We lease belt-polishing cells to lock makers and repair them at our own expense.
Each cell needs a floor-mounted six-axis polishing arm that takes brass padlocks from a rack and holds them against the belt.

1. Volume and cost: 1,200 arms a year, at a works cost of at most €15,000 each with the gripper, without the control cabinet.
2. Payload: 20 kg at the tool flange, gripper included, with moments of 44, 44 and 22 N m about the last three axes.
3. Reach: 1,811 mm from the upright axis to the wrist centre.
4. Locks: 15 to 28 mm thick, up to 1 kg. The belt loads them with up to 60 N in any direction. A lock must stay held if the air fails.
5. Travel: at least 300° about the base, 100° of wrist bend each way with the gripper on, and one full turn of the tool each way.
6. Speed: at least 150°/s on the first three axes and 300°/s on the last three. The flange returns to a taught point within 0.1 mm.
7. Mass: at most 280 kg with the gripper, hoisted in one piece.
8. Floor: our plates have four M16 anchors on a 290 mm square.
9. Supply: our cabinets feed 200 V three-phase motors, and the arm may draw 1 kW on average. Air comes at 6 bar through a 6 mm hose.
10. Environment: three shifts in brass dust. Dust must not reach gears, bearings or circuit boards.
11. Repairs: if one of the first three axes overruns at full speed, the damage must stay in cheap pieces. One fitter must be able to change any wrist motor within two hours.
12. Maker: a jobbing foundry with a machine shop. It can't grind gear teeth, and no single tool may cost more than €20,000.

## Design

**What the load asks of each axis**

The wrist moment limits where the payload sits: 44 N m / (20 kg × 9.81) = 0.224 m from the bend axis. The flange is 100 mm from that axis, so the centre of 20 kg may lie 124 mm beyond it.

Polishing asks for less. The belt gives 60 N × 0.41 m = 25 N m, the 4 kg gripper about 8 and the lock about 4. That makes 37 N m.

The links are 150 mm forward to the shoulder, 790 mm of lower arm, 250 mm up at the elbow and 835 mm of forearm. Reach is 150 + 790 + √(250² + 835²) = 1,811.6 mm.

With the arm stretched level, estimated link masses give:

- J2: (70 × 0.35 + 27 × 0.90 + 17 × 1.47 + 5 × 1.69 + 20 × 1.89) × 9.81 ≈ 1,180 N m
- J3: (27 × 0.11 + 17 × 0.68 + 5 × 0.90 + 20 × 1.10) × 9.81 ≈ 400 N m

**Where the motors go**

The cabinets feed 200 V three-phase motors, so every axis is electric.

| Choice | Option | Result |
|---|---|---|
| J1 | Motor on the axis | Blocks the harness |
| | Motor beside the column, meshing directly | At the same centre distance and ratio the gear is 229 mm across; the bore above the reducer is 200 |
| | **The same motor with an idler** | Gear 163.5 mm across, hollow centre |
| J2 | Spring balancer for half the load | 590 N m at a 100 mm lever is a 5.9 kN spring, one more wearing unit to service |
| | **Reducer alone** | 1,225 N m rated |
| J5, J6 | Motors at the wrist | 108 body + 108 motor + 62 gearhead = 278 mm across, beside the belt |
| | **Motors inside the forearm, with shafts and gears** | About 227 mm across at the bend axis |

**Six drives from three motor sizes**

| Axis | Motor and ratio | Motor speed at axis speed | Needed | Rated / peak, N m |
|---|---|---|---|---|
| J1 | 2.5 kW, 121 | 3,940 rpm at 195°/s | acceleration | 980 / 2,400 |
| J2 | 2.5 kW, 137 | 4,000 at 175 | 1,180 | 1,225 / 3,000 |
| J3 | 1 kW, 132 | 3,960 at 180 | 400 | 420 / 1,000 |
| J4 | 400 W, 66 | 3,960 at 360 | 44 | 72 / 170 |
| J5 | 400 W, 67 | 4,000 at 360 | 44 | 58 / 150 |
| J6 | 400 W, 43 | 3,940 at 550 | 22 | 36 / 80 |

Fully stretched, J1 carries 1,330 J at 3.4 rad/s, or about 230 kg m². Its peak torque accelerates that at 10 rad/s².

The main reducers are bought cycloidal units whose own bearings carry the arm. J4 runs in two angular-contact bearings, 30 mm between centres. They take about 238 N m, or 8 kN each if the gain from their contact angle is ignored.

**Keeping backlash small**

J4's gear pair runs on fixed centres. Its bearing seats and the dowel holes of its motor plate are cut in one set-up. Backlash of 0.06 mm at a 49.5 mm radius is 4 arcmin. Shims from 0.3 to 0.7 mm, in steps of 0.01, set the two hypoid pairs. The shop turns and hobs the spur gears, and a gear shop grinds their flanks.

**Iron to the elbow, aluminium beyond it**

J3 has about 20 N m in hand, which is 3 kg at the forearm's centre of mass. An iron forearm would add more than that in its tube alone. The lower arm is different: in aluminium the same section would bend about 2.4 times as far (170 against 70 GPa).

The cost aim and the tool limit decide the process. Sand patterns suit 1,200 a year and hollow shapes. Machining the links from solid would waste most of each block.

| Pieces | Material | Process and what it asks |
|---|---|---|
| Base | Cast iron | Sand casting; draft, milled seats |
| J1 case, column, turret, lower arm | Ductile iron | Sand casting, cored where hollow; 1.25° draft |
| Elbow and rear housings, J4 case, forearm, wrist body, cast covers | Aluminium A356 | Sand casting; walls mostly 5 to 7 mm |
| Wrist gear case and its lid, gripper adapter | Aluminium 6061-T6 | Milled from block; bores reachable from its faces |
| Spur gears | 16MnCr5 | Turned, hobbed, hardened |
| Spindle, trunnion, cross shaft, tool flange | 42CrMo4 | Turned, seats ground |
| Cable plate, brackets, flat covers | S355, 5052 or 6061 | Laser-cut, folded where needed |
| Gaskets, bulkhead seal | NBR | Die-cut |

The elbow's neck flares into a thick floor. Stress there is estimated at 35 MPa at the peak torque of J1 or J3, and 67 MPa with both; this is still to be tested.

**Overruns end in soft metal**

- J1: a 32 mm S355 pin bends about 29° at 2.6 kN m and takes 1,330 J.
- J2: an aluminium cup folds at 41 kN over 30 mm, 1,230 J against 1,160 J.
- J3: a pressed-in pin bends at its 19 mm neck; the energy it takes is still to be worked out.

Each is then renewed.

**A wrist drive that comes out as one unit**

The J5 and J6 motors, spur gears and hypoid pinions form a cartridge, held in the forearm by four M8 screws and two dowels. A seal round it parts the gear oil from the dry motor room. To remove it, the fitter drains the oil, takes off the side cover and unscrews the J6 crown wheel, which has jacking threads.

**Wires and hoses through turning joints**

The harness runs through pipes of 54, 34 and 46 mm bore at J1, J3 and J4. Its wires lie loose there, so that each twists alone. J3 twists them most, by 156.5° each way over 210 mm, or 745°/m; the screened pairs bear 910°/m.

Tool lines enter the wrist through its pivot and end at a rotary union in the flange, so the tool's turns don't wind them. The encoder board and its back-up cells sit at the rear of the base.

The bought gripper is spring-closed and gives 450 N a jaw. At a friction of 0.3 it holds 2 × 450 × 0.3 = 270 N. But 60 N at 82 mm beyond the pads' middle also twists the lock by 4.9 N m, about all that this friction bears on 66 × 30 mm pads.

**Building it up**

1. Join the J1 reducer and case, bolt them to the base and add the motor.
2. Screw turret to column at the bench, where the two inner screws can be reached, then mount both.
3. Add the J2 drive, lower arm and elbow.
4. Build the wrist into the forearm, add the J4 unit and bolt it to the elbow.
5. Lay the harness, plug in the cartridge outside the forearm and set it in.
6. Close the covers, fill the lubricants, then fit union and gripper.

**Check against the brief**

What "must" change below is not in the model that follows yet, and holds up its release.

1. Cost: not costed; the parts must be priced against €15,000 before release. Sand castings, three motor sizes and the missing balancer serve it.
2. Payload: to be tested. The wrist motors exceed their moments, but J2 and J3 have only about 4 to 5% in hand on estimated masses, and the J4 bearings need their static rating confirmed.
3. Reach: met, 1,811 mm.
4. Locks: not yet met. The flat pads take 12 to 32 mm, but must give way to pads shaped to keep each lock from turning. That shape is still to be worked out: a 28 mm lock leaves it only 2 mm a side, so whether it still goes in is to be checked. Grip under 60 N, and on the spring alone, is to be tested. The 450 N is for 6 bar; the spring's own force must be asked of the gripper's maker.
5. Travel: base met, 340°. Tool met, 450° each way. Bend is 115° each way, but the hoses are estimated to bear only 105°, so the controller limits it to that, and their life is to be tested.
6. Speed: met; the slowest are 175 and 360°/s. J5 also turns J6's motor, which leaves J6 about 390°/s when both run. Return to a point: to be tested.
7. Mass: estimated at 254 kg, only 26 below the limit, so the arm is to be weighed; four eyes on the base hoist the folded arm.
8. Anchors: met, four 18 mm holes on a 290 mm square.
9. Supply: 200 V and air met, with six 200 V motors, a 6 bar gripper and an inlet for 6 mm hose; average power to be tested.
10. Dust: not yet met, and to be tested. Gears and bearings are sealed, but the J1 motor and the J2 and J3 motor bays are open to air and rely on sealed motors. Their Mini-Fit and Micro-Fit plugs are not sealed and must give way to sealed ones, still to be chosen for the current and the room round the sockets. Dust in the J3 bay would also enter the conduit to the elbow, so a slit grommet, blocked with silicone, shuts its mouth. The encoder board's room opens into the hollow of the base, which is open below and must get a seal against the floor plate. The tool hoses loop outside the fork.
11. Overrun: not yet met, and to be tested. The J1 stop puts 52 kN × 0.182 m = 9.5 kN m through the column's joints and the J2 bearing, four times J1's peak torque. It must yield more softly, over some of J1's 40° of spare travel; the force has to be worked out. J2's cup has only 6% in hand on estimated masses, and its 41 kN also loads the J2 bearing; the cup's length and the bearing's rating must be settled by calculation. After a fast J3 overrun the wrist may touch the shoulder, so J3's stop must come earlier, by an angle still to be worked out. If that takes J3's limit, now 87°, below the 80° at which the arm is hoisted, the hoisting pose must be set anew. The wrist axes have no hard stops. Motor change time: to be tested.
12. Maker: met for the gears, as tooth grinding is sent out. Pattern prices are not costed, and each has yet to be held against €20,000.

One more weak spot is the 4 mm air hose inside the arm. It bears 500°/m, less than the harness twists at the joints, so it lies greased in its ties to spread the twist. J4's 200° needs 400 mm of free hose, against 275 mm along the axis. Unless calculation and test show that the ties let it turn that far, a hose that bears 745°/m must replace it.

design.py (build123d, millimetres) builds the pieces and their assembly, and ends with product, the parts list, where each made piece names the folder of its shop programs. Its other words: bodies: what moves as one, the first standing still; joins: how the copies of a body hold; joints: a tree, each at 0 in the pose drawn; couples: gears, screws, belts and cables; order: each copy with the way it comes from, and how far; show: about six seconds of the product at work; stands: false if it is held, hung or bolted down; mounted: what a wall, door or bench holds; slings: cloth or cord fast to two bodies; yearly: how many are made in a year; spec: the ratings, loads, sizes and flows of such a product; drives: what moves each axis; tools: tool points with their payload; harnesses: wires and cables with their ends, holds and runs, cut to length. Part 1 of 6:

FILE: design.py
"""Six-axis polishing arm: 20 kg payload, 1,811 mm reach, hollow wrist, pneumatic gripper."""
import math
from functools import cache
from typing import NamedTuple

from build123d import *


# ---------------------------------------------------------------- axes
SHOULDER = (150, 525)  # J2: ahead of J1, above the floor
LOWER_ARM = 790
ELBOW_RISE = 250
FOREARM = 835
FLANGE = 100
LEAN, DIP, ROLL, BEND = 7, 36, 72, 96  # lower arm from upright, forearm below level, J4, J5

FLOOR = Location()
LOW = Pos(SHOULDER[0], 0, SHOULDER[1]) * Rot(0, LEAN, 0)
ELBOW = LOW * Pos(0, 0, LOWER_ARM) * Rot(0, DIP - LEAN, 0)
FORE = ELBOW * Pos(0, 0, ELBOW_RISE) * Rot(ROLL, 0, 0)
WRIST = FORE * Pos(FOREARM, 0, 0) * Rot(0, BEND, 0)
TOOL = WRIST * Pos(FLANGE, 0, 0)

# A spot is given across its axis: (y, z) on X, (x, z) on Y, (x, y) on Z. A level lies along the axis.
CENTRE = (0, 0)
HEAD = (0, LOWER_ARM)
J4_AXIS = (0, ELBOW_RISE)
J5_AXIS = (FOREARM, 0)


def polar(radius, angle, about=CENTRE):
    return about[0] + radius * math.cos(math.radians(angle)), about[1] + radius * math.sin(math.radians(angle))


def bolt_circle(count, d, about=CENTRE, start=0):
    return [polar(d / 2, start + k * 360 / count, about) for k in range(count)]


def bearing_to(a, b):
    return math.degrees(math.atan2(b[1] - a[1], b[0] - a[0]))


def box(u0, v0, u1, v1):
    return [(u0, v0), (u1, v0), (u1, v1), (u0, v1)]


def octagon(u0, v0, u1, v1, cut):
    return [(u0 + cut, v0), (u1 - cut, v0), (u1, v0 + cut), (u1, v1 - cut), (u1 - cut, v1), (u0 + cut, v1), (u0, v1 - cut), (u0, v0 + cut)]


def both_sides(half):
    """Corners that are symmetric about the first axis."""
    return [(u, -v) for u, v in half] + half[::-1]


def inset(corners, by):
    """The corners of an anticlockwise outline with every side moved inward."""
    moved = []
    for before, here, after in zip(corners[-1:] + corners[:-1], corners, corners[1:] + corners[:1]):
        a, b = polar(1, bearing_to(before, here) + 90), polar(1, bearing_to(here, after) + 90)
        k = by / (1 + a[0] * b[0] + a[1] * b[1])
        moved.append((here[0] + k * (a[0] + b[0]), here[1] + k * (a[1] + b[1])))
    return moved


def swung(corners, angle):
    return [polar(math.hypot(*corner), bearing_to(CENTRE, corner) + angle) for corner in corners]


def sign(side):
    return -1 if side[0] == "-" else 1


def opposite(side):
    return ("+" if side[0] == "-" else "-") + side[1]


def point(side, spot, level):
    xyz = list(spot)
    xyz.insert("XYZ".index(side[-1]), level)
    return Vector(*xyz)


def on(side, spot, level, turn=0):
    """The place of a piece whose own z looks toward that side."""
    return Plane(point(side, spot, level), point(side, polar(1, turn), 0), point(side, CENTRE, sign(side))).location


# ---------------------------------------------------------------- bought units
class Motor(NamedTuple):
    square: float
    flange: float
    body: float
    length: float
    cap: float
    pilot: float
    circle: float
    screw: int
    shaft: float
    reach: float  # flange face to shaft end
    seat: float  # flange face to shaft shoulder
    key: float
    end_screw: int

    @property
    def hub_end(self):
        return self.reach + OVERHANG

    @property
    def spigot(self):
        return 5 if self.square > 60 else 3


class Reducer(NamedTuple):
    flange: float
    flange_from: float  # levels count from the output face
    flange_to: float
    pilot: float
    output: float
    length: float
    bore: float
    case_bolts: tuple  # count, circle, thread
    output_bolts: tuple
    ratio: float
    cranks: float  # circle of the three crank bores, by which grease passes from face to face; 0 if they are capped
    pipe_circle: float = 0
    hub: tuple = ()  # input flange: diameter, level, pilot, screw circle


class Bearing(NamedTuple):
    bore: float
    outside: float
    width: float


class Gear(NamedTuple):
    module: float
    teeth: int
    width: float
    thinned: float = 0.06  # of each tooth, in modules

    @property
    def tip(self):
        return self.module * (self.teeth + 2)

    @property
    def backlash(self):
        return self.thinned * self.module


MAIN_MOTOR = Motor(130, 12, 150, 185, 80, 110, 145, 8, 24, 35, 7, 8, 8)
ELBOW_MOTOR = Motor(90, 9, 135, 165, 66, 80, 100, 6, 19, 30, 7, 6, 6)
WRIST_MOTOR = Motor(60, 7, 86, 108, 54, 50, 70, 4, 11, 30, 6, 4, 4)
KEY_RISE = {4: 1.5, 5: 2, 6: 2.5, 8: 3}  # DIN 6885 keys above their shafts
KEY_PLAY, OVERHANG = 0.3, 0.5  # a pinion stands past the end of its shaft, so that the end washer clamps it
SMALL_CORD, SQUEEZE = 2, 0.2  # O-rings of motors and pipes; share by which O-rings and gaskets are squeezed

J1_REDUCER = Reducer(250, 22, 44, 205, 190, 62, 66, (16, 228, 10), (9, 150, 12), 34, 116, 77, (116, 71, 76, 98))
J2_REDUCER = Reducer(221, 22, 42, 184, 160, 75, 42, (16, 203, 10), (12, 116, 12), 137, 70)
J3_REDUCER = Reducer(176, 20, 38, 144, 126, 58, 44, (16, 161, 8), (9, 98, 10), 44, 0, 56, (80, 72, 52, 66))
GEARHEAD_D, GEARHEAD_LENGTH, GEARHEAD_PILOT, GEARHEAD_CIRCLE = 60, 62, 40, 52
GEARHEAD_SHAFT, GEARHEAD_KEY, GEARHEAD_SEAT, GEARHEAD_REACH, GEARHEAD_RATIO = 14, 5, 3, 35, 24

J4_BEARING = Bearing(70, 90, 10)  # 71814
J5_BEARING = Bearing(60, 76, 8)  # crossed rollers
J6_BEARING = Bearing(70, 86, 8)  # crossed rollers
CHEEK_BEARING = Bearing(25, 37, 7)  # 6805
CROSS_BEARING = Bearing(15, 28, 18)  # NKIA 5902, an opposed pair
PINION_BEARING, PINION_NEEDLES = Bearing(25, 37, 7), Bearing(25, 32, 12)  # 6805 and HK 2512, one at each side of the J4 pinion
J5_SHAFT_BEARING = Bearing(12, 37, 12)  # 7301 B, back to back against the pinion's thrust of 2.3 kN rated and 6 kN peak
J6_SHAFT_BEARING = Bearing(12, 28, 8)  # 7001, back to back
SHAFT_NUT = Bearing(12, 22, 4)  # KM1
IDLER_BEARING, J1_IDLER_BEARING = Bearing(10, 26, 8), Bearing(12, 28, 8)  # 6000 and a pair of 6001
SHIM = Bearing(12, 18, 0.5)  # chosen at assembly to set a mesh
CROWN_SHIM = 0.5  # under each crown wheel; picked from 0.3 to 0.7 in steps of 0.01 by the gauged depth of its seat, which sets the backlash within 0.004
J1_SEAL, J3_SEAL, J4_SEAL = Bearing(60, 75, 8), Bearing(40, 52, 7), Bearing(80, 100, 7)
J5_SEAL, J6_SEAL = Bearing(65, 73, 4), Bearing(76, 86, 5)
J4_PIPE_SEAL, J6_PIPE_SEAL = Bearing(50, 62, 7), Bearing(50, 58, 4)

J1_GEAR, J1_IDLER, J1_PINION = Gear(1.5, 107, 15), Gear(1.5, 28, 16), Gear(1.5, 30, 18)  # 9.3 m/s at top speed
J3_GEAR, J3_PINION = Gear(1.5, 78, 14), Gear(1.5, 26, 16)
# J4 runs on fixed centres with 0.06 of backlash, 4 arcmin or 0.06 each way at the flange; 0.02 of centre distance and 0.035 of eccentricity leave 0.02 of it
J4_GEAR, J4_PINION = Gear(1.5, 66, 14, 0.02), Gear(1.5, 24, 16, 0.02)
WRIST_PINION, J5_GEAR, IDLER = Gear(1, 24, 12), Gear(1, 40, 12), Gear(1, 70, 11)
J5_HYPOID, J6_HYPOID, J6_BEVEL = 40, 20, 2.15  # ratios


def centres(a, b):
    return a.module * (a.teeth + b.teeth) / 2


# ---------------------------------------------------------------- base and J1 (levels in z)
BASE_SQUARE, BASE_FOOT, BASE_CEILING, BASE_TOP = 343, 24, 116, 145
ANCHORS = box(-145, -145, 145, 145)  # for M16
LOCATING_HOLES = box(-162, -127, 162, 127)
LIFTING_EYES, LIFTING_SEAT = box(-110, -153, 110, 153), 66  # four slings hoist the arm, folded to J2 -40 and J3 80
BOX_BACK, BOX_HALF, BOX_TOP = -235, 120, 128  # connector box
PLATE, CONNECTOR_THICK, BRACKET_THICK = 3, 5, 4
BOX_FACE = BOX_BACK - CONNECTOR_THICK
SOCKET_BACK = BOX_FACE + 14
POWER_SOCKET, SIGNAL_SOCKET, AIR_INLET = (-68, 64), (-22, 82), (-22, 40)
BATTERY_BOX, BATTERY_LEAD = (46, 64), (46, 29)
BOARD_SIZE, BOARD_AT, BOARD_GAP, BOARD_THICK = (70, 50), (48, 70), 8, 1.6
BOARD_HOLES = box(-31, -21, 31, 21)
# At full speed, reach and load J1 carries 1,330 J with its rotor. The soft stop pin takes that by bending 29 degrees at 2.6 kN m, with 52 kN on a stop that is let
# into the base; the axis stands 9 degrees later, and the pin is renewed
STOP_RADIUS, STOP_PAD, STOP_SEAT, STOP_TOP, STOP_HALF = 182, 131, 125, 151, (38, 32)
STOP_PLAN = box(-STOP_RADIUS - STOP_HALF[0], -STOP_HALF[1], STOP_HALF[0] - STOP_RADIUS, STOP_HALF[1])
STOP_PIN, STOP_PIN_D, STOP_PIN_TIP, STOP_PIN_ROOT, STOP_PIN_TOP, STOP_EAR = (STOP_RADIUS, 0), 32, 137, 200, 241, 31
J1_OUTPUT = 140
CASE_BOTTOM, CASE_CEILING, DECK = J1_OUTPUT + J1_REDUCER.flange_to, 235, 247
CASE_D = 256
J1_MOTOR_ANGLE = 63  # where it can be lifted out past the J2 motor
J1_IDLER_AT = polar(centres(J1_GEAR, J1_IDLER), J1_MOTOR_ANGLE)
J1_MOTOR = polar(centres(J1_IDLER, J1_PINION), J1_MOTOR_ANGLE, J1_IDLER_AT)
IDLER_PLATE_FLOOR, IDLER_PLATE_THICK = 207, 10  # in the bore under the J1 motor
J1_MASTER_PIN, MASTER_PIN_D, MARK_D = (148, 0), 6, 3  # at an axis's zero a gauge pin passes two holes, or two marks stand in line
COLUMN_FLANGE, COLUMN_TOP = 266, 402
COLUMN_PLAN = (-48, -28, 135, 80)
COLUMN_BOSS, COLUMN_BOSS_TOP = box(-64, -8, -36, 36), 392
COLUMN_PAD = -100  # face for the harness bracket
# The column is shut against dust: a wall toward the J1 motor, a gasketed cover on its hand hole, and a slit grommet on each bundle, which is blocked with silicone there
COLUMN_WALL, COLUMN_CEILING, COLUMN_FRAME = 8, 372, -62
COLUMN_COVER, COLUMN_WINDOW, HARNESS_EXIT = box(-36, 328, 66, 376), box(-21, 335, 51, 368), (38, 355)
J1_LEADS, J1_LEAD_SEAT, J2_LEADS, GROMMET_HOLE, GROMMET_D, GROMMET_SQUEEZE, MOTOR_BUNDLE = (22, 300), 122, (10, 45), 20, 26, 0.5, 7.5
BRACKET_X, BRACKET_WIDTH, BRACKET_FOOT, BRACKET_TOP, BRACKET_END = 52, 50, 296, 356, -236

# ---------------------------------------------------------------- turret and J2 (levels in y)
J2_OUTPUT = -35
TURRET_FACE, J2_MOTOR_FACE, TURRET_SEAM = J2_OUTPUT + J2_REDUCER.flange_to, 60, 80
SKIRT_TOP, SKIRT_FRONT, LEAD_CHANNEL = 421, 86, 30
SKIRT_HAUNCH = [(-12, -1, -3), (-1, 2, -0.5), (6, 8, 2), (11, 20, 6), (26, 40, 6)]  # the skirt flares into the J2 housing; rows: y, forward, upward
TURRET_OUTLINE = [(15, COLUMN_TOP), (240, COLUMN_TOP), (272, 440), (272, 596), (222, 648), (72, 648), (15, 584)]
COVER_ROWS = [
    (TURRET_SEAM, TURRET_OUTLINE),
    (162, [(20, 404), (238, 404), (268, 441), (268, 592), (220, 643), (76, 643), (20, 581)]),
    (220, [(72, 425), (222, 425), (244, 450), (244, 582), (206, 622), (104, 622), (72, 584)]),
    (254, [(100, 455), (198, 455), (218, 476), (218, 566), (190, 594), (126, 594), (100, 566)])]
COVER_WALL = 5
COVER_NOTCHES = [(138, box(-13, 0, 13, 30), 32), (44, box(-8, -8, 8, 30), 150), (-40, box(-8, -8, 8, 30), 150)]  # at the screws: facing, section, length
EYEBOLT = (-19, -15)  # lifts the turret with its column, and no more
# J2 carries 1,160 J with its rotor and the arm's fall. A cup on each side of the arm's lug meets a cast anvil and folds at 41 kN over 30 mm, 1,230 J; it is then renewed
J2_RANGE, OVERRUN = (-100, 160), 2
CRUSH_AT, CRUSH_D, CRUSH_WALL, CRUSH_LENGTH, CRUSH_FLOOR = (-12, 144), 30, 2.2, 46, 3
LUG_AT, LUG_HALF, LUG_HEIGHT, LUG_END, LUG_ROOT, ANVIL = 22, 14, 40, 4, -33, 33

# ---------------------------------------------------------------- lower arm
# z, inner face, outer face, half-widths: inner, widest, outer
ARM_ROWS = [(0, -31, -136, 112, 122, 102), (80, -33, -160, 104, 114, 90), (235, -82, -202, 70, 79, 65), (262, -86, -205, 67, 76, 64),
            (690, -86, -205, 66, 75, 64), (750, -82, -205, 79, 87, 72), (LOWER_ARM, -82, -205, 80, 88, 76)]
ARM_BACK, ARM_FACE = ARM_ROWS[3][1:3]
ARM_WALL, CHANNEL_FLOOR, ARM_RIDGE = 8, -168, -108  # the mould parts on the ridge
FOOT_RIM, FOOT_FLOOR, FOOT_COVER_D, FOOT_COVER = -120, -62, 180, 11
FOOT_PLUG = (-57, -24)
BUMPER_AT, BUMPER_SEAT = (-186, 685), 64.5
BROW_HOLE, BROW_SEAT, BROW_SEAT_D, BROW_HOLE_DEPTH = (-120, 836), -68, 9, 4  # on the slope of the head the drill starts on a spot face
J3_LUG, J3_LUG_END, J3_DOG_AT = box(-26, LOWER_ARM - 120, 26, LOWER_ARM - 92), -66, (101, 38)  # J3 stop
HEAD_FLOOR, HEAD_COVER = -108, 20
HEAD_COVER_OUTLINE = [(-70, 764), (78, 764), (92, 800), (52, 864), (-50, 864), (-80, 818)]
CORE_PLUG, CORE_HOLES = 45, [(0, z) for z in (330, 480, 630)]
PLATE_WIDTH, PLATE_TOP, PLATE_BEND, PLATE_TAB, PLATE_ANGLE, BEND_RADIUS = 124, 761, 250, 96, 9, 4
PLATE_TIES, PLATE_BRIDGE, TAB_TIES, TAB_BRIDGE, TIE_HOLE = (672, 334), 48, (18, 56), 62, 9
PLATE_HOLES = [(x, z) for x in (-45, 45) for z in (296, 716)]
TAB_HOLES = [(x, 80) for x in (-49, -36, 36, 49)]
TAB_OUTLINE = both_sides([(0, PLATE_WIDTH / 2), (PLATE_TAB, PLATE_WIDTH / 2), (PLATE_TAB, 47), (PLATE_TAB + 5, 42), (PLATE_TAB + 5, 15), (PLATE_TAB - 2, 8)])

# ---------------------------------------------------------------- elbow, J3 (levels in y) and J4 (levels in x)
J3_OUTPUT, J3_CLOCK = -86, 90
ELBOW_FACE, J3_MOTOR_FACE, REAR_SHOULDER, REAR_SEAM, REAR_END = J3_OUTPUT + J3_REDUCER.flange_to, 16, 126, 136, 194
# The head of the soft J3 stop pin meets the lower arm's lug. In an overrun its neck bends, clear of the socket, and the pin is drawn by its head and renewed
J3_PIN_D, J3_PIN_NECK, J3_PIN_HEAD, J3_PIN_BOSS, NECK_RADIUS = 25, 19, 30, 64, 2.5
J3_PIN_FLOOR, J3_PIN_SHOULDER, J3_PIN_TIP = -4, J3_LUG_END - 2, -78
J3_PIN_VENT, J3_PIN_VENT_D = (J3_DOG_AT[0] - 4, J3_DOG_AT[1]), 3  # lets the air out of the socket under the press
J3_MOTOR_ANGLE = 50
J3_MOTOR = polar(centres(J3_GEAR, J3_PINION), J3_MOTOR_ANGLE)
ELBOW_BACK, ELBOW_FRONT, ELBOW_SEAT, ELBOW_WALL, ELBOW_PARTING = 50, 245, 84, 7, J3_MOTOR_FACE - 3
ELBOW_OUTLINE = [(-68, 128), (68, 128), (78, 140), (78, 306), (62, 322), (-34, 322), (-78, 268), (-78, 140)]
ELBOW_ROWS = [
    (ELBOW_BACK, [(-64, 142), (64, 142), (74, 154), (74, 240), (58, 256), (-46, 256), (-74, 230), (-74, 154)]),
    (90, [(-68, 128), (68, 128), (78, 140), (78, 282), (62, 298), (-38, 298), (-78, 254), (-78, 140)]),
    (140, ELBOW_OUTLINE), (ELBOW_FRONT, ELBOW_OUTLINE)]
NECK_OUTLINE = [(-10, 10), (66, -50), (205, 140), (92, 168), (-14, 80)]
# The neck flares into a thick floor, and a cove joins it to the back of the box: 35 MPa at the peak torque of J1 or J3, 67 at both together.
# Rows: z, right side at the back, right side, front, left side, left side at the back
NECK_HAUNCH = [(84, -38, -43, 150, 12, -4), (106, -41, -50, 184, 19, -4), (120, -44, -57, 210, 31, -2), (131, -48, -67, 240, 54, 2), (147, -62, -72, 240, 66, 44)]
HAUNCH_BACK, HAUNCH_WIDEST, ELBOW_FLOOR, COVE_FOOT, COVE = 20, 100, 144, 133, 10
REAR_NECK = swung([(-40, -34), (16, -70), (114, -70), (134, -52), (134, 52), (114, 70), (16, 70), (-40, 20)], J3_MOTOR_ANGLE)
REAR_CAP = [(-80, -54), (10, -57), (70, -37), (133, 40), (128, 76), (52, 140), (-48, 140), (-84, 92), (-98, -24)]
CONDUIT_START, CONDUIT_END = (-67, -22), (-38, 194)
CONDUIT_BOW = [(-67, 60, -22), (-78, 52, 0), (-82, 66, 110), (-100, 20, 170), (-30, -38, 194)]
CONDUIT_D, CONDUIT_BORE, CONDUIT_PITCH, CONDUIT_WALL, FITTING_LENGTH, FITTING_DEPTH = 34, 29, 5, 1, 20, 12
MOUTH_D, MOUTH_RIM, MOUTH_REACH = 28, 31, 9  # the conduit fitting's end in the J3 motor bay; a slit grommet shuts it against dust and is blocked with silicone
BACK_COVER, BACK_COVER_HOLE, COLLAR_D, COLLAR_LENGTH, COLLAR_FLOOR = 6, (-24, 230), 54, 11, 2
REAR_VENT, CONDUIT_GUARD = box(-69, 20, -50, 80), [(-70, -51.5), (0, -51.5), (-22, -30), (-26, -46.5), (-70, -46.5)]
J4_MOTOR = (0, ELBOW_RISE - centres(J4_GEAR, J4_PINION))
J4_PLATE = [(-46, 148), (46, 148), (46, 211), (60, 225), (60, 275), (25, 310), (-25, 310), (-60, 275), (-60, 225), (-46, 211)]  # shuts the J4 case
J4_PLATE_THICK, J4_PLATE_DOWELS = 12, [(y, 177) for y in (-39, 39)]
NEEDLE_SEAT, NEEDLE_FRONT, NEEDLE_MOUTH = 31.965, 278, 288  # 32 R6, the seat of a drawn cup in light alloy; a cup plug shuts its mouth
J4_SHOULDER, J4_SPACER, J4_CASE_FRONT, J4_RING_FRONT = 268, 20, 311, 323
J4_CLAMP = J4_SHOULDER + 2 * J4_BEARING.width + J4_SPACER
J4_CHAMBER = J4_SHOULDER - 3
J4_RING_D, SPINDLE_FLANGE_D, SPINDLE_FRONT = 138, 114, 338
PASSAGE = 50  # through spindle and tool flange
PIPE_BORE, PIPE_COLLAR, PIPE_GRIP = 46, 52, 12  # pipes pressed into both keep the lubricant from the cables

# ---------------------------------------------------------------- forearm and wrist
TUBE_BACK, FORK_ROOT, TUBE_WALL = 325, 719, 6
# x, right side, left side, half-height, corner radius
TUBE_ROWS = [(TUBE_BACK, -65, 65, 65, 64), (490, -66, 66, 66, 65), (590, -66, 86, 63, 42), (660, -66, 102, 61, 24), (FORK_ROOT, -66, 100, 56, 22)]
FORK, SIDE_FLOOR, SIDE_RIM, SIDE_TOP, SIDE_BULGE, CHEEK = 56, -72, -112, -125, -131, 102
EQUIPMENT_SEAT, GASKET_SHEET = 118, 1
GASKET = (1 - SQUEEZE) * GASKET_SHEET
SIDE_OUTLINE = both_sides([(516, 42), (566, 58), (862, 58), (902, 22)])
CHEEK_OUTLINE = both_sides([(690, 52), (790, 48), (862, 40), (886, 14)])
PAD_TILT, PAD_LEVEL = -30, 73  # hand hole and tool line outlets
PAD = Rot(PAD_TILT, 0, 0)
HAND_COVER, HAND_HOLE, HAND_COVER_THICK = box(332, -22, 416, 22), box(360, -11, 398, 11), 9
HAND_SEAM = PAD_LEVEL + GASKET
AIR_OUTLET, LEAD_OUTLET = (462, 0), (500, 0)
VALVE_PAD, VALVE_AT = 65, (626, -20)
AIR_BRACKET, AIR_BRACKET_HEIGHT = (566, -62, 656, 4), 36
J5_SHAFT, J6_SHAFT = (-90, 20), (-94, -20)  # hypoid offsets
J5_MOTOR = (J5_SHAFT[0] + math.sqrt(centres(J5_GEAR, WRIST_PINION) ** 2 - J5_SHAFT[1] ** 2), 0)
J6_MOTOR = (-3, 0)
IDLER_AT = polar(centres(IDLER, WRIST_PINION), bearing_to(J6_SHAFT, J6_MOTOR)
                 + math.degrees(math.acos(math.dist(J6_SHAFT, J6_MOTOR) / 2 / centres(IDLER, WRIST_PINION))), J6_SHAFT)
# The shaft carrier is the case of the wrist's spur gears, and the motor holder its lid. Its oil is that of the hypoid and bevel gears, by way of the bearings;
# a seal and a bar of the side gasket go round it at the bulkhead
J5_MOTOR_FACE, HOLDER_FLOOR, J6_MOTOR_FACE, CARRIER_BACK, CARRIER_FLOOR, CARRIER_WALL, BULKHEAD, CARRIER_FRONT = 649, 665.5, 670, 683, 702, 710, 744, 783
CARRIER_HALF, CARRIER_OUTER, CARRIER_UNDER, CARRIER_INNER = 46, -116, -68, 28
SADDLE, SADDLE_HALF, SADDLE_PLAY = -76, 20, 0.1  # the carrier's seat in the forearm
GROOVE_WIDTH, GROOVE_DEPTH, SEAL_WIDTH, SEAL_HEIGHT = 4.5, 2.5, 3, 3.1
# The seal is a wedge, bonded into its groove: it enters its sloping seat 1.2 clear and is squeezed only as it seats. Its ends stand proud, wet with sealant, into the side gasket
WEDGE_FOOT, WEDGE_FLARE, SEAL_PROUD = SADDLE - 4.5, 1.8, 0.5
SHAFT_SPACER, PINION_ROOM = 54, 30
RIM, BULKHEAD_BAR = 10, 14
SIDE_CAVITY = inset(SIDE_OUTLINE, RIM)
SIDE_ROOMS = [both_sides([*SIDE_CAVITY[:5:-1], (BULKHEAD - BULKHEAD_BAR / 2, SIDE_CAVITY[5][1])]),  # for the motors, and for the oil
              both_sides([(BULKHEAD + BULKHEAD_BAR / 2, SIDE_CAVITY[5][1]), *SIDE_CAVITY[5:3:-1]])]
SIDE_GROOVES = [box(674, -1.8, 746, 1.8), box(756, -4, 794, 4)]
SIDE_NOSE = [(803, SIDE_TOP), (803, SIDE_TOP - 2), (905, SIDE_TOP - 2), (905, SIDE_TOP + 1.5)]  # the cover falls away from a crease toward its nose
NIP, J4_NIP = 0.15, 0.3  # gap under a clamp ring, so that it bears on its bearing; the longer stack of J4 takes more
J5_SEAT = SIDE_FLOOR + J5_BEARING.width
BODY_HALF, NOSE, RETAINER = 54, 84, 10
BODY_OUTLINE = [(46, -56), (46, 56), (20, 84), (-24, 84), (-48, 58), (-48, -20), (-14, -72), (20, -72)]
J6_SEAT, BEVEL_BACK = 74, 34
TUNNEL_D, TUNNEL_FLOOR, TUNNEL_MOUTH = 42, -16, 14.5  # takes the tool lines from the cheek pivot through the oil to the J6 pipe
TUNNEL_SEAT = TUNNEL_MOUTH - J6_PIPE_SEAL.width
TRUNNION_PILOT, TRUNNION_START, TRUNNION_END = 40, -50, -89
CROSS_END_D, CROSS_FLAT, CROSS_FROM = 12, 5, -33.5
# The J6 crown wheel slides onto the cross shaft's pilot and is screwed to its flange; the J5 wheel and both pinions pass that flange
CROSS_FLANGE_D, CROSS_FLANGE_THICK, CROSS_PILOT, CROWN_CIRCLE, CROWN_THICK, CROWN_FACE = 39, 8, 18, 29, 8, J6_SHAFT[0] - 6
CROWN_SEAT = CROWN_FACE + CROWN_SHIM
CHEEK_SEAT, PIVOT_D, PIVOT_BORE = 62, 23, 18
J5_MASTER_PIN = 30  # ahead of the axis
TOOL_CIRCLE, TOOL_PILOT = 64, 76  # tool flange
UNION_D, UNION_LENGTH, UNION_NOSE, UNION_FLANGE, UNION_FLANGE_THICK = 40, 56, 30, 46, 8  # rotary union in the tool flange
UNION_AIR, UNION_LEAD, UNION_FITTING = [(3.5, 7), (3.5, -7)], (-6, 0), 14
TORQUE_ROD, TORQUE_ROD_D, TORQUE_ROD_GRIP = (-14, 0), 8, 14
TOOL_DOWEL = polar(TOOL_CIRCLE / 2, 90)

# ---------------------------------------------------------------- gripper
ADAPTER, ADAPTER_WIDTH = 72, 88
GRIPPER_D, GRIPPER_AT, GRIPPER_BACK, GRIPPER_FRONT = 104, 120, -68, 36
JAW_FACE, JAW_AT, JAW_STROKE, FINGER_THICK, JAW_PAD = 40, 25, 10, 20, 4
GRIPPER_DOWELS = [(0, 46), (-31, -33)]  # it goes on one way only
FINGER_OUTLINE = [(98, JAW_FACE), (262, JAW_FACE), (262, JAW_FACE + 14), (236, JAW_FACE + 32), (98, JAW_FACE + 32)]
GRIPPER_PORTS, GRIPPER_SENSOR, PORT_FACE = [(138, -40), (138, -12)], (112, 14), -GRIPPER_D / 2
CENTRING_D, CENTRING_DEPTH = 10, 3  # centring sleeves carry the grip from jaw to finger
HOOK_AT, HOOK_TURN = (GRIPPER_AT - 15, 42), 135
SENSOR_SLOT = box(-62, -21, -40, -15)

# ---------------------------------------------------------------- harness holds
TRUNK, BUNDLE, WRIST_BUNDLE, TIE_WIDTH, TIE_THICK, SLEEVE_WALL = 16, 13, 12, 7.6, 1.5, 1
BASE_TIE, COLUMN_TIE, REAR_TIE = on("+X", (0, 50), -106), on("+Z", CENTRE, 324, 180) * Rot(180, 0, 0), on("+Y", CENTRE, 46, 270)
ELBOW_TIE, FOREARM_TIE = on("+X", (-46, 205), 88, 270), on("+X", CENTRE, 420, 270)
BRACKET_TIE, LOOP_TIE, SLEEVE_TIE, BRACKET_BRIDGE = (BRACKET_X - 4, -122), (76, -208), (90, -208), 30

FIT, LARGE_FIT = 0.03, 0.12  # clearance of pilots, taken off the spigot
DRAFT = 0.022  # slope of cast walls from the parting of their mould, 1.25 degrees
BEARING_PRESS, HUB_PRESS, PRESS = 0.01, 0.02, 0.06  # interference
DOWEL_SEAT = {4: 3.98, 5: 4.98, 6: 5.98, 8: 7.97, 10: 9.97, 12: 11.97}  # the hole that keeps a dowel
DOWEL_SLIP, DOWEL_TRAVEL = 0.02, 0.6  # the piece that is set on two dowels has a hole and a slot: their width over the nominal size, and the slot's room each way
CLOCKING_PLAY = 0.1  # over a dowel that only clocks a wheel: the pilot centres it, and the screws carry the torque by friction
EDGE_BREAK = 0.3  # round the milled faces of castings; it is cut but not drawn


# ---------------------------------------------------------------- machined features
PITCH = {3: 0.5, 4: 0.7, 5: 0.8, 6: 1, 8: 1.25, 10: 1.5, 12: 1.75}
CAP_HEAD = {3: (5.5, 2.5), 4: (7, 3), 5: (8.5, 4), 6: (10, 5), 8: (13, 6), 10: (16, 8), 12: (18, 10)}  # ISO 4762: head, key
CLEARANCE = {3: 3.4, 4: 4.5, 5: 5.5, 6: 6.6, 8: 9, 10: 11, 12: 13.5}
SPOT_FACE = {3: 6.5, 4: 8, 5: 10, 6: 12, 8: 15, 10: 18, 12: 21}


def rod(side, spot, d, start, end, end_d=None):
    """A cylinder or cone between two levels."""
    plane = Plane(point(side, spot, start), z_dir=point(side, CENTRE, end - start))
    return Solid.make_cone(d / 2, end_d / 2, abs(end - start), plane) if end_d else Solid.make_cylinder(d / 2, abs(end - start), plane)


def outline(side, level, corners, radius=0):
    face = Face(Wire.make_polygon([point(side, corner, level) for corner in corners]))
    return face.fillet_2d(radius, face.vertices()) if radius else face


def slab(side, corners, start, end, radius=0):
    return Solid.extrude(outline(side, start, corners, radius), point(side, CENTRE, end - start))


def lofted(side, rows, radius, blends=()):
    """A body through rows (level, corners[, corner radius]); blends are (level, radius) of the edges rounded there."""
    body = Solid.make_loft([outline(side, row[0], row[1], row[2] if len(row) > 2 else radius).outer_wire() for row in rows], ruled=True)
    return blended(body, side, blends)


def drafted(side, corners, narrow, wide, radius, blends=()):
    """A cast slab or pocket that has its outline at level narrow."""
    return lofted(side, [(narrow, corners), (wide, inset(corners, -DRAFT * abs(wide - narrow)))], radius, blends)


def boss(side, spot, d, narrow, wide):
    return rod(side, spot, d, narrow, wide, d + 2 * DRAFT * abs(wide - narrow))


def crowned(corners, k, parting, slope=DRAFT):
    """An anticlockwise outline with a ridge on each side that crosses the mould's parting in coordinate k."""
    ridged = []
    for a, b in zip(corners, corners[1:] + corners[:1]):
        ridged.append(a)
        if (a[k] - parting) * (b[k] - parting) < 0:
            ridged.append(polar(slope * max(abs(a[k] - parting), abs(b[k] - parting)), bearing_to(a, b) - 90, (a[0], parting) if k else (parting, a[1])))
    return ridged


def blended(body, side, blends):
    k = "XYZ".index(side[-1])
    for level, radius in blends:
        body = body.fillet(radius, [e for e in body.edges() if all(abs(tuple(e @ t)[k] - level) < 0.01 for t in (0, 0.5, 1))])
    return body


class Facing(NamedTuple):
    """A face of a casting that is milled flat."""
    side: str
    floor: float


class Bore(NamedTuple):
    side: str
    spot: tuple
    d: float
    top: float
    floor: float
    lead: float = 0
    through: bool = False

    def solids(self):
        lead_in = [rod(self.side, self.spot, self.d + 2 * self.lead, self.top, self.top - sign(self.side) * 2 * self.lead, self.d - 2 * self.lead)] if self.lead else []
        return [rod(self.side, self.spot, self.d, self.top, self.floor), *lead_in]


class Groove(NamedTuple):
    """A ring groove in a face, as wide as its cutter; d is its middle."""
    side: str
    spot: tuple
    d: float
    width: float
    top: float
    floor: float

    def solids(self):
        return [rod(self.side, self.spot, self.d + self.width, self.top, self.floor) - rod(self.side, self.spot, self.d - self.width, self.top, self.floor)]


class Pocket(NamedTuple):
    side: str
    corners: list
    radius: float
    top: float
    floor: float

    def solids(self):
        return [slab(self.side, self.corners, self.top, self.floor, self.radius)]


class Slope(NamedTuple):
    """A straight wall from start to end at the floor, which leans back to the right by flare at the top."""
    side: str
    start: tuple
    end: tuple
    flare: float
    top: float
    floor: float

    @property
    def brink(self):
        return polar(self.flare, bearing_to(self.start, self.end) - 90, self.start)

    def solids(self):
        corners = [point(self.side, *corner) for corner in ((self.start, self.floor), (self.start, self.top), (self.brink, self.top))]
        return [Solid.extrude(Face(Wire.make_polygon(corners)), point(self.side, self.end, self.floor) - corners[0])]


class Holes(NamedTuple):
    side: str
    spots: list
    d: float
    top: float
    floor: float
    kind: str = "drill"  # or "flat", "ream", "line bore"

    def solids(self):
        return [rod(self.side, spot, self.d, self.top, self.floor) for spot in self.spots]


class Taps(NamedTuple):
    side: str
    spots: list
    d: int
    top: float
    depth: float
    fine: float = 0

    @property
    def pitch(self):
        return self.fine or PITCH[self.d]

    @property
    def core(self):
        return round(self.d - self.pitch + 0.001, 1)

    @property
    def end(self):
        return self.top - sign(self.side) * self.depth

    @property
    def floor(self):
        return self.end - sign(self.side) * 2 * self.pitch

    def solids(self):
        return [s for spot in self.spots for s in (rod(self.side, spot, self.d, self.top, self.end), rod(self.side, spot, self.core, self.end, self.floor))]

    def threads(self, turned=FLOOR):
        return [{"male": False, "d": self.d, "pitch": self.pitch, "from": at(turned, *point(self.side, spot, self.top)),
                 "to": at(turned, *point(self.side, spot, self.end))} for spot in self.spots]


class Bolts(NamedTuple):
    """A set of socket cap screws: their heads look toward side and bear at level head; the thread is entered at level face."""
    side: str
    spots: list
    d: int
    length: int
    head: float
    face: float

    def taps(self, through=0):
        depth = through + 2 * PITCH[self.d] if through else self.length - abs(self.head - self.face) + 1.5 * PITCH[self.d]
        return Taps(self.side, self.spots, self.d, self.face, math.ceil(depth))

    def holes(self, from_back=False):
        if from_back:
            return Holes(opposite(self.side), self.spots, CLEARANCE[self.d], self.face, self.head)
        return Holes(self.side, self.spots, CLEARANCE[self.d], self.head, self.face)

    def seats(self, top, d=0):
        return Holes(self.side, self.spots, d or SPOT_FACE[self.d], top, self.head, "flat")

    def fitted(self, frame=FLOOR):
        return [frame * on(self.side, spot, self.head) * make_cap_screw(self.d, self.length) for spot in self.spots]


def at(frame, *xyz):
    return [round(v, 4) for v in (frame * Pos(*xyz)).position]


def way(frame, *xyz):
    return [round(v, 6) for v in ((frame * Pos(*xyz)).position - frame.position).normalized()]


def machine(cuts, turned=FLOOR):
    """Takes the machined features off the part that is being built."""
    add([turned * solid for cut in cuts if not isinstance(cut, Facing) for solid in cut.solids()], mode=Mode.SUBTRACT, clean=False)


def case_bolts(reducer, side, spot, output, length):
    count, circle, d = reducer.case_bolts
    return Bolts(side, bolt_circle(count, circle, spot, 180 / count), d, length, output + reducer.flange_from, output + reducer.flange_to)


def output_bolts(reducer, side, spot, output, length, head, turn=0):
    count, circle, d = reducer.output_bolts
    return Bolts(side, bolt_circle(count, circle, spot, turn), d, length, head, output)


def motor_bolts(motor, side, spot, face, length, turn=0):
    return Bolts(side, bolt_circle(4, motor.circle, spot, 45 + turn), motor.screw, length, face + sign(side) * motor.flange, face)


# ---------------------------------------------------------------- screwed joints
# Covers without a cut gasket, the J4 motor plate, the motor holder, the trunnion and the bearing rings are set on liquid gasket, which is not drawn
PIPE_FLANGE = 4
J1_HUB, J3_HUB = J1_OUTPUT + J1_REDUCER.hub[1], J3_OUTPUT + J3_REDUCER.hub[1]
CONNECTOR_SCREWS = Bolts("-X", [(y, z) for y in (-108, 0, 108) for z in (13, 115)], 5, 12, BOX_FACE, BOX_BACK)
BATTERY_SCREWS = Bolts("-X", [(BATTERY_BOX[0] + y, BATTERY_BOX[1]) for y in (-42, 42)], 4, 8, BOX_FACE - 4, BOX_FACE)
SOCKET_SCREWS = Bolts("-X", [(POWER_SOCKET[0] + y, POWER_SOCKET[1] + z) for y, z in box(-16, -51.5, 16, 51.5)], 4, 8, BOX_FACE - 4, BOX_FACE)  # size 16 B housing
SIGNAL_SCREWS = Bolts("-X", bolt_circle(4, 32, SIGNAL_SOCKET, 45), 3, 8, BOX_FACE - 3, BOX_FACE)
BOARD_SCREWS = Bolts("+X", [(BOARD_AT[0] + y, BOARD_AT[1] + z) for y, z in BOARD_HOLES], 3, 6, BOX_BACK + BOARD_GAP + BOARD_THICK, BOX_BACK + BOARD_GAP)
BASE_EARTH, ARM_EARTH = Bolts("-X", [(86, 34), (-86, 34)], 5, 8, -191, -190), Bolts("-Y", [(30, 410)], 5, 8, CHANNEL_FLOOR - 7, CHANNEL_FLOOR - 6)  # on bare seats
SOCKET_EARTH = Bolts("+X", [(POWER_SOCKET[0], POWER_SOCKET[1] + z) for z in (33, -33)], 4, 8, SOCKET_BACK + 1, SOCKET_BACK)  # the frame's leading contacts
PLATE_EARTH, OUTSIDE_EARTH = Bolts("+X", [(-40, 56)], 5, 8, BOX_BACK + 1, BOX_BACK), Bolts("+Y", [(-181, 28)], 8, 16, BOX_HALF + 1.6, BOX_HALF)  # on bare seats
STOP_SCREWS = Bolts("+Z", inset(STOP_PLAN, 10), 10, 25, STOP_SEAT + 10, STOP_SEAT)
STOP_PIN_SCREW = Bolts("+Z", [STOP_PIN], 8, 20, DECK, STOP_PIN_TOP)
J1_CASE_SCREWS = case_bolts(J1_REDUCER, "-Z", CENTRE, J1_OUTPUT, 35)
J1_OUTPUT_SCREWS = output_bolts(J1_REDUCER, "-Z", CENTRE, J1_OUTPUT, 40, BASE_CEILING + 2)
J1_PIPE_SCREWS = Bolts("-Z", bolt_circle(4, J1_REDUCER.pipe_circle, start=45), 4, 12, J1_OUTPUT - PIPE_FLANGE, J1_OUTPUT)
J1_GEAR_SCREWS = Bolts("+Z", bolt_circle(6, J1_REDUCER.hub[3]), 6, 20, J1_HUB + 13, J1_HUB)
J1_MOTOR_SCREWS = motor_bolts(MAIN_MOTOR, "+Z", J1_MOTOR, DECK, 25)
IDLER_PLATE_SCREWS = Bolts("+Z", bolt_circle(3, 84, J1_MOTOR, J1_MOTOR_ANGLE), 6, 20, IDLER_PLATE_FLOOR + IDLER_PLATE_THICK, IDLER_PLATE_FLOOR)
COLUMN_SCREWS = Bolts("+Z", [polar(115, a) for a in (*range(104, 270, 33), 322)], 12, 35, COLUMN_FLANGE - 2, DECK)
BRACKET_SCREWS = Bolts("-Y", [(BRACKET_X + x, BRACKET_FOOT + 14) for x in (-13, 13)], 6, 14, COLUMN_PAD - BRACKET_THICK, COLUMN_PAD)
COLUMN_COVER_SCREWS = Bolts("-Y", inset(COLUMN_COVER, 8), 5, 12, COLUMN_FRAME - GASKET - PLATE, COLUMN_FRAME)
TURRET_SCREWS = Bolts("+Z", [*((-34, y) for y in (2, 23, 44, 65)), (48, -12), (70, -12)], 12, 35, SKIRT_TOP - 2, COLUMN_TOP)
INNER_TURRET_SCREWS = Bolts("-Z", [(64, 38), (92, 29)], 12, 45, COLUMN_CEILING + 3, COLUMN_TOP)  # up from inside the column into the J2 housing
J2_CASE_SCREWS = case_bolts(J2_REDUCER, "-Y", SHOULDER, J2_OUTPUT, 35)
J2_OUTPUT_SCREWS = output_bolts(J2_REDUCER, "-Y", CENTRE, J2_OUTPUT, 45, FOOT_FLOOR)
J2_MOTOR_SCREWS = motor_bolts(MAIN_MOTOR, "+Y", SHOULDER, J2_MOTOR_FACE, 22)
CRUSH_SCREWS = [Bolts(side, [CRUSH_AT], 8, 12, LUG_AT + sign(side) * (LUG_HALF + CRUSH_FLOOR), LUG_AT + sign(side) * LUG_HALF)  # they only keep the cups in place
                for side in ("-X", "+X")]
MOTOR_COVER_SCREWS = Bolts("+Y", [(51, 605), (240, 611), (247, 430), (28, 490)], 6, 30, TURRET_SEAM + 20, TURRET_SEAM)
FOOT_COVER_SCREWS = Bolts("-Y", [polar(82, a) for a in (45, 135, 235, 255, 275, 295, 315)], 4, 12, FOOT_RIM - 4, FOOT_RIM)
PLATE_SCREWS = Bolts("-Y", [(x, z) for x in (-45, 45) for z in (270, 744)], 12, 20, ARM_FACE - PLATE, ARM_FACE)
HEAD_COVER_SCREWS = Bolts("-Y", [polar(67, a, HEAD) for a in (-12, 4, 60, 120, 176)], 4, 20, ARM_FACE - 12, ARM_FACE)
J3_CASE_SCREWS = case_bolts(J3_REDUCER, "-Y", CENTRE, J3_OUTPUT, 30)
J3_OUTPUT_SCREWS = output_bolts(J3_REDUCER, "-Y", HEAD, J3_OUTPUT, 35, HEAD_FLOOR, J3_CLOCK)
J3_PIPE_SCREWS = Bolts("-Y", bolt_circle(4, J3_REDUCER.pipe_circle, HEAD, 45), 4, 12, J3_OUTPUT - PIPE_FLANGE, J3_OUTPUT)
J3_GEAR_SCREWS = Bolts("+Y", bolt_circle(6, J3_REDUCER.hub[3]), 6, 16, J3_HUB + 7, J3_HUB)
J3_MOTOR_SCREWS = motor_bolts(ELBOW_MOTOR, "+Y", J3_MOTOR, J3_MOTOR_FACE, 20, J3_MOTOR_ANGLE)
REAR_SCREWS = Bolts("+Y", swung(box(42, -56, 100, 56), J3_MOTOR_ANGLE), 6, 20, J3_MOTOR_FACE + 9, J3_MOTOR_FACE)
REAR_COVER_SCREWS = Bolts("+Y", [(89, 16), (-32, -44), (-66, 94), (-6, 128)], 5, 50, REAR_SEAM + 42, REAR_SEAM)
BACK_COVER_SCREWS = Bolts("-X", [(-58, 156), (58, 156), (58, 240), (-44, 243)], 5, 16, ELBOW_BACK - BACK_COVER, ELBOW_BACK)
J4_CASE_SCREWS = Bolts("+X", [(-63, 146), (63, 146), (-60, 192), (60, 192), (61, 305)], 8, 25, ELBOW_FRONT + 12, ELBOW_FRONT)
J4_PLATE_SCREWS = Bolts("-X", [*box(-39, 158, 39, 196), *bolt_circle(8, 117, J4_AXIS, -22.5)[:6]], 5, 20, ELBOW_FRONT - J4_PLATE_THICK, ELBOW_FRONT)
GEARHEAD_SCREWS = Bolts("+X", bolt_circle(4, GEARHEAD_CIRCLE, J4_MOTOR, 45), 5, 14, ELBOW_FRONT - 5.5, ELBOW_FRONT - J4_PLATE_THICK)
J4_MOTOR_FACE = GEARHEAD_SCREWS.face - GEARHEAD_LENGTH
J4_MOTOR_SCREWS = motor_bolts(WRIST_MOTOR, "-X", J4_MOTOR, J4_MOTOR_FACE, 14)
J4_RING_SCREWS = Bolts("+X", bolt_circle(8, 118, J4_AXIS, 22.5), 5, 16, J4_CASE_FRONT + 6, J4_CASE_FRONT)

J4_GEAR_SCREWS = Bolts("-X", bolt_circle(8, 60), 4, 16, J4_SHOULDER - 14, J4_SHOULDER - 4)
SPINDLE_SCREWS = Bolts("-X", bolt_circle(12, 98), 6, 20, SPINDLE_FRONT - 7, SPINDLE_FRONT)
HAND_COVER_SCREWS = Bolts("+Z", box(351, -12, 404, 12), 4, 12, HAND_SEAM + 4, PAD_LEVEL)
AIR_BRACKET_SCREWS = Bolts("+Z", [(590, -8), (590, -32)], 5, 10, VALVE_PAD + PLATE, VALVE_PAD)
VALVE_SCREWS = Bolts("+Z", [(VALVE_AT[0] + x, VALVE_AT[1] + y) for x, y in ((-8, -12), (12, 14))], 8, 35, VALVE_PAD + PLATE + 22, VALVE_PAD)
CLIP_SCREW = Bolts("+Z", [(698, 62)], 5, 8, 63.5, 62)
J5_MOTOR_SCREWS = motor_bolts(WRIST_MOTOR, "-X", J5_MOTOR, J5_MOTOR_FACE, 14)
J6_MOTOR_SCREWS = motor_bolts(WRIST_MOTOR, "-X", J6_MOTOR, J6_MOTOR_FACE, 14)
HOLDER_SCREWS = Bolts("-X", [*both_sides([(-110, 39.5), (-22, 39.5), (18, 39.5)]), (-64, 39.5), (-78, -39.5)], 4, 25, J6_MOTOR_FACE, CARRIER_BACK)
CARRIER_SCREWS = Bolts("-Y", box(BULKHEAD - 12, -36.5, BULKHEAD + 12, 36.5), 8, 40, SIDE_RIM + 9, SADDLE)
HOLDER_DOWELS, CARRIER_DOWELS = [(0, -38), (-110, -3)], [(BULKHEAD + x, 0) for x in (-12, 12)]
J4_GEAR_DOWELS, TRUNNION_DOWEL, BEVEL_DOWEL = bolt_circle(2, 60, start=22.5), (25, 0), polar(29.5, 30)
COLUMN_DOWELS, TURRET_DOWELS = [polar(115, a) for a in (153.5, 337)], [(-8, 12), (118, 40)]
J5_CLAMP_SCREWS = Bolts("-Y", bolt_circle(8, 85, J5_AXIS), 3, 8, SIDE_FLOOR - PLATE, SIDE_FLOOR + NIP)
TRUNNION_SCREWS = Bolts("-Y", bolt_circle(8, 50, start=22.5), 5, 35, -80, -BODY_HALF)
CROWN_SCREWS = Bolts("-Y", bolt_circle(6, CROWN_CIRCLE), 4, 16, CROWN_FACE - CROWN_THICK, CROWN_SEAT)  # they hold 52 N m by friction, against 37 at peak
CROWN_DOWEL, CROWN_JACKS = polar(CROWN_CIRCLE / 2, 30), Taps("+Z", bolt_circle(2, CROWN_CIRCLE, start=90), 4, CROWN_THICK, CROWN_THICK)  # two of its screws jack the wheel off
SIDE_COVER_SCREWS = Bolts("-Y", [(521.5, 0), *both_sides([(546, 46), (611, 52.5), (714, 52.5), (797, 52.5), (886, 29)])], 4, 14, SIDE_RIM - GASKET - 4, SIDE_RIM)
BAR_SCREW = SIDE_COVER_SCREWS._replace(spots=[(BULKHEAD, 0)])  # draws the bar of the side cover onto the shaft carrier
RETAINER_SCREWS = Bolts("+X", bolt_circle(8, 97, start=22.5), 4, 14, NOSE + 5, NOSE)
BEVEL_SCREWS = Bolts("-X", bolt_circle(6, 59), 4, 16, BEVEL_BACK - 12, BEVEL_BACK - 4)
ADAPTER_SCREWS = Bolts("+X", bolt_circle(8, TOOL_CIRCLE, start=22.5), 5, 16, 9, 0)
UNION_SCREWS = Bolts("+X", bolt_circle(3, 38), 4, 14, ADAPTER_SCREWS.head, 0)
GRIPPER_SCREWS = Bolts("+X", box(-26, -45, 26, 45), 6, 25, ADAPTER + 14, ADAPTER)
FINGER_SCREWS = Bolts("+Y", [(GRIPPER_AT + x, 0) for x in (-10, 10)], 6, 30, JAW_FACE + 19, JAW_FACE)

PLUG_D, PLUG_PITCH, PLUG_SEAT = 10, 1, 16  # DIN 908 lubricant plugs
# New grease has to cross each main reducer, by its crank bores and a ring channel under its output, which O-rings seal.
# J1: in at the case, beside a vent, and out at the base. J2: in at the arm's foot, and out under the turret, with a vent on top.
GREASE_WAY, CHANNEL_WIDTH, CHANNEL_DEPTH, GLAND_WIDTH, GLAND_DEPTH = 8.5, 10, 6, 16, (1 - SQUEEZE) * SMALL_CORD
J1_INNER_RING, J1_OUTER_RING, J2_FACE_RING = J1_REDUCER.cranks - GLAND_WIDTH, *(r.cranks + GLAND_WIDTH - 2 * SMALL_CORD for r in (J1_REDUCER, J2_REDUCER))
J1_PLUGS, J1_SUMP = [(x, 222) for x in (-30, 30)], polar(J1_REDUCER.cranks / 2, 100)
J1_DRAIN, J1_DRAIN_SEAT = (J1_SUMP[0], 128), 146
J2_FEED = polar(J2_REDUCER.cranks / 2, 24.5)  # the drilling to it passes between two output screws
J2_INLET, J2_VENT, J2_DRAIN, J2_SUMP = (-50, J2_FEED[1]), (SHOULDER[0], 38), (SHOULDER[0], 50), SHOULDER[1] - J2_REDUCER.pilot / 2 + 5
J3_INLET = (-10, 0)
J3_OUTLET, J4_INLET, J4_OUTLET = (0, -10), (256, 236), (256, 0)
DRAINS, OIL_INLET = [(636, -22), (644, 16)], (826, 8)  # drain and air purge of the dry motor room; the wrist's gear oil
OIL_OUTLET, OIL_VENT = (800, -92), (-2, 0)


# ---------------------------------------------------------------- castings
def port(side, spots, top, seat, end, thread=9, bore=6):
    """A lubricant way with the seat and thread of its plug."""
    return [Holes(side, spots, PLUG_SEAT, top, seat, "flat"), Taps(side, spots, PLUG_D, seat, thread, PLUG_PITCH), Holes(side, spots, bore, seat, end)]


def mark(side, spot, skin):
    """One of the two marks by which an axis is mastered."""
    return Holes(side, [spot], MARK_D, skin + 2 * sign(side), skin - 2 * sign(side))


def spotted(side, spots, skin, depth=3):
    """Small blind holes in a skin."""
    return Holes(side, spots, 5, skin + 3 * sign(side), skin - depth * sign(side), "flat")


def hole_and_slot(side, spots, d, top, floor):
    """The seats for a pair of dowels: a reamed hole places the piece, and a slot in line with it keeps it from turning."""
    hole, (u, v), half = *spots, (d + DOWEL_SLIP) / 2
    slot = swung(box(-half - DOWEL_TRAVEL, -half, half + DOWEL_TRAVEL, half), bearing_to(*spots))
    return [Holes(side, [hole], d + DOWEL_SLIP, top, floor, "ream"), Pocket(side, [(u + a, v + b) for a, b in slot], d / 2 - 0.2, top, floor)]


def ring_seat(motor, side, spot, face):
    """The recess for the O-ring round a motor's pilot."""
    return Bore(side, spot, motor.pilot + 2.7 * SMALL_CORD, face, face - sign(side) * (1 - SQUEEZE) * SMALL_CORD)


def tie_bar(place, bundle, start, end):
    """A bar across the harness, with a tongue along it for a cable tie."""
    r = bundle / 2
    return [place * slab("Y", box(r, 8, r + 9, 20), start, end, 3), place * slab("Z", box(r + 0.5, -5, r + 8.5, 5), -9, 14, 3)]


def anvil(end):
    """The ends, outer first, of the face that a crush buffer meets behind (0) or in front (1)."""
    s = 2 * end - 1
    face = [(LUG_AT + s * (LUG_HALF + CRUSH_LENGTH), CRUSH_AT[1] + k * ANVIL / 2) for k in (1, -1)]
    return [(SHOULDER[0] + x, SHOULDER[1] + z) for x, z in swung(face, -J2_RANGE[end] - s * OVERRUN)]


@cache
def base_casting():
    half = BASE_SQUARE / 2
    foot = box(-half, -half, half, half)
    with BuildPart() as p:
        add(lofted("Z", [(0, foot), (BASE_FOOT, inset(foot, 1))], 24, [(BASE_FOOT, 4)]))
        add(lofted("Z", [(10, octagon(-164, -164, 164, 164, 82), 30), (122, octagon(-146, -146, 146, 146, 78), 50),
                         (BASE_TOP, octagon(-118, -118, 118, 118, 68), 90)], 0, [(122, 14)]))
        add(slab("X", [(-BOX_HALF - 3, -12), (BOX_HALF + 3, -12), (BOX_HALF, BOX_TOP), (-BOX_HALF, BOX_TOP)], BOX_BACK, -90, 10).split(Plane.XY))
        add(drafted("Z", inset(STOP_PLAN, -11), STOP_PAD, BOX_TOP - 5, 8))
        add(drafted("Z", box(J1_DRAIN[0] - 14, 100, J1_DRAIN[0] + 14, J1_DRAIN_SEAT + 2), J1_DRAIN[1] + 12, BASE_CEILING - 40, 5))
        add([Pos(*spot) * drafted("Z", swung(box(-48, -15, 15, 15), bearing_to(CENTRE, spot)), LIFTING_SEAT, BASE_FOOT - 6, 14) for spot in LIFTING_EYES])
        add(rod("Z", J1_MASTER_PIN, 26, BASE_FOOT, BASE_TOP, 20))
        add(lofted("Z", [(-1, octagon(-153, -153, 153, 153, 77)), (BASE_CEILING, octagon(-135, -135, 135, 135, 72))], 30, [(BASE_CEILING, 8)]), mode=Mode.SUBTRACT)
        add(slab("X", box(10 - BOX_HALF, 12, BOX_HALF - 10, BASE_CEILING - 1), BOX_BACK + 16, -70, 8), mode=Mode.SUBTRACT)
        add(slab("X", box(-100, 21, 100, 107), BOX_BACK, BOX_BACK + 20, 8), mode=Mode.SUBTRACT)
        add([slab("Z", inset(STOP_PLAN, 2), BASE_CEILING - 7, BOX_TOP - 6, 8), *(rod("Z", spot, 22, STOP_SEAT - 26, BOX_TOP - 6) for spot in STOP_SCREWS.spots)])
        add([slab("X", box(s * 79, 8, s * 114, 41), BASE_EARTH.face - 1.5, BASE_EARTH.face + 18, 5) for s in (-1, 1)])
        add(tie_bar(BASE_TIE, TRUNK, -10, 70))
    return p.part
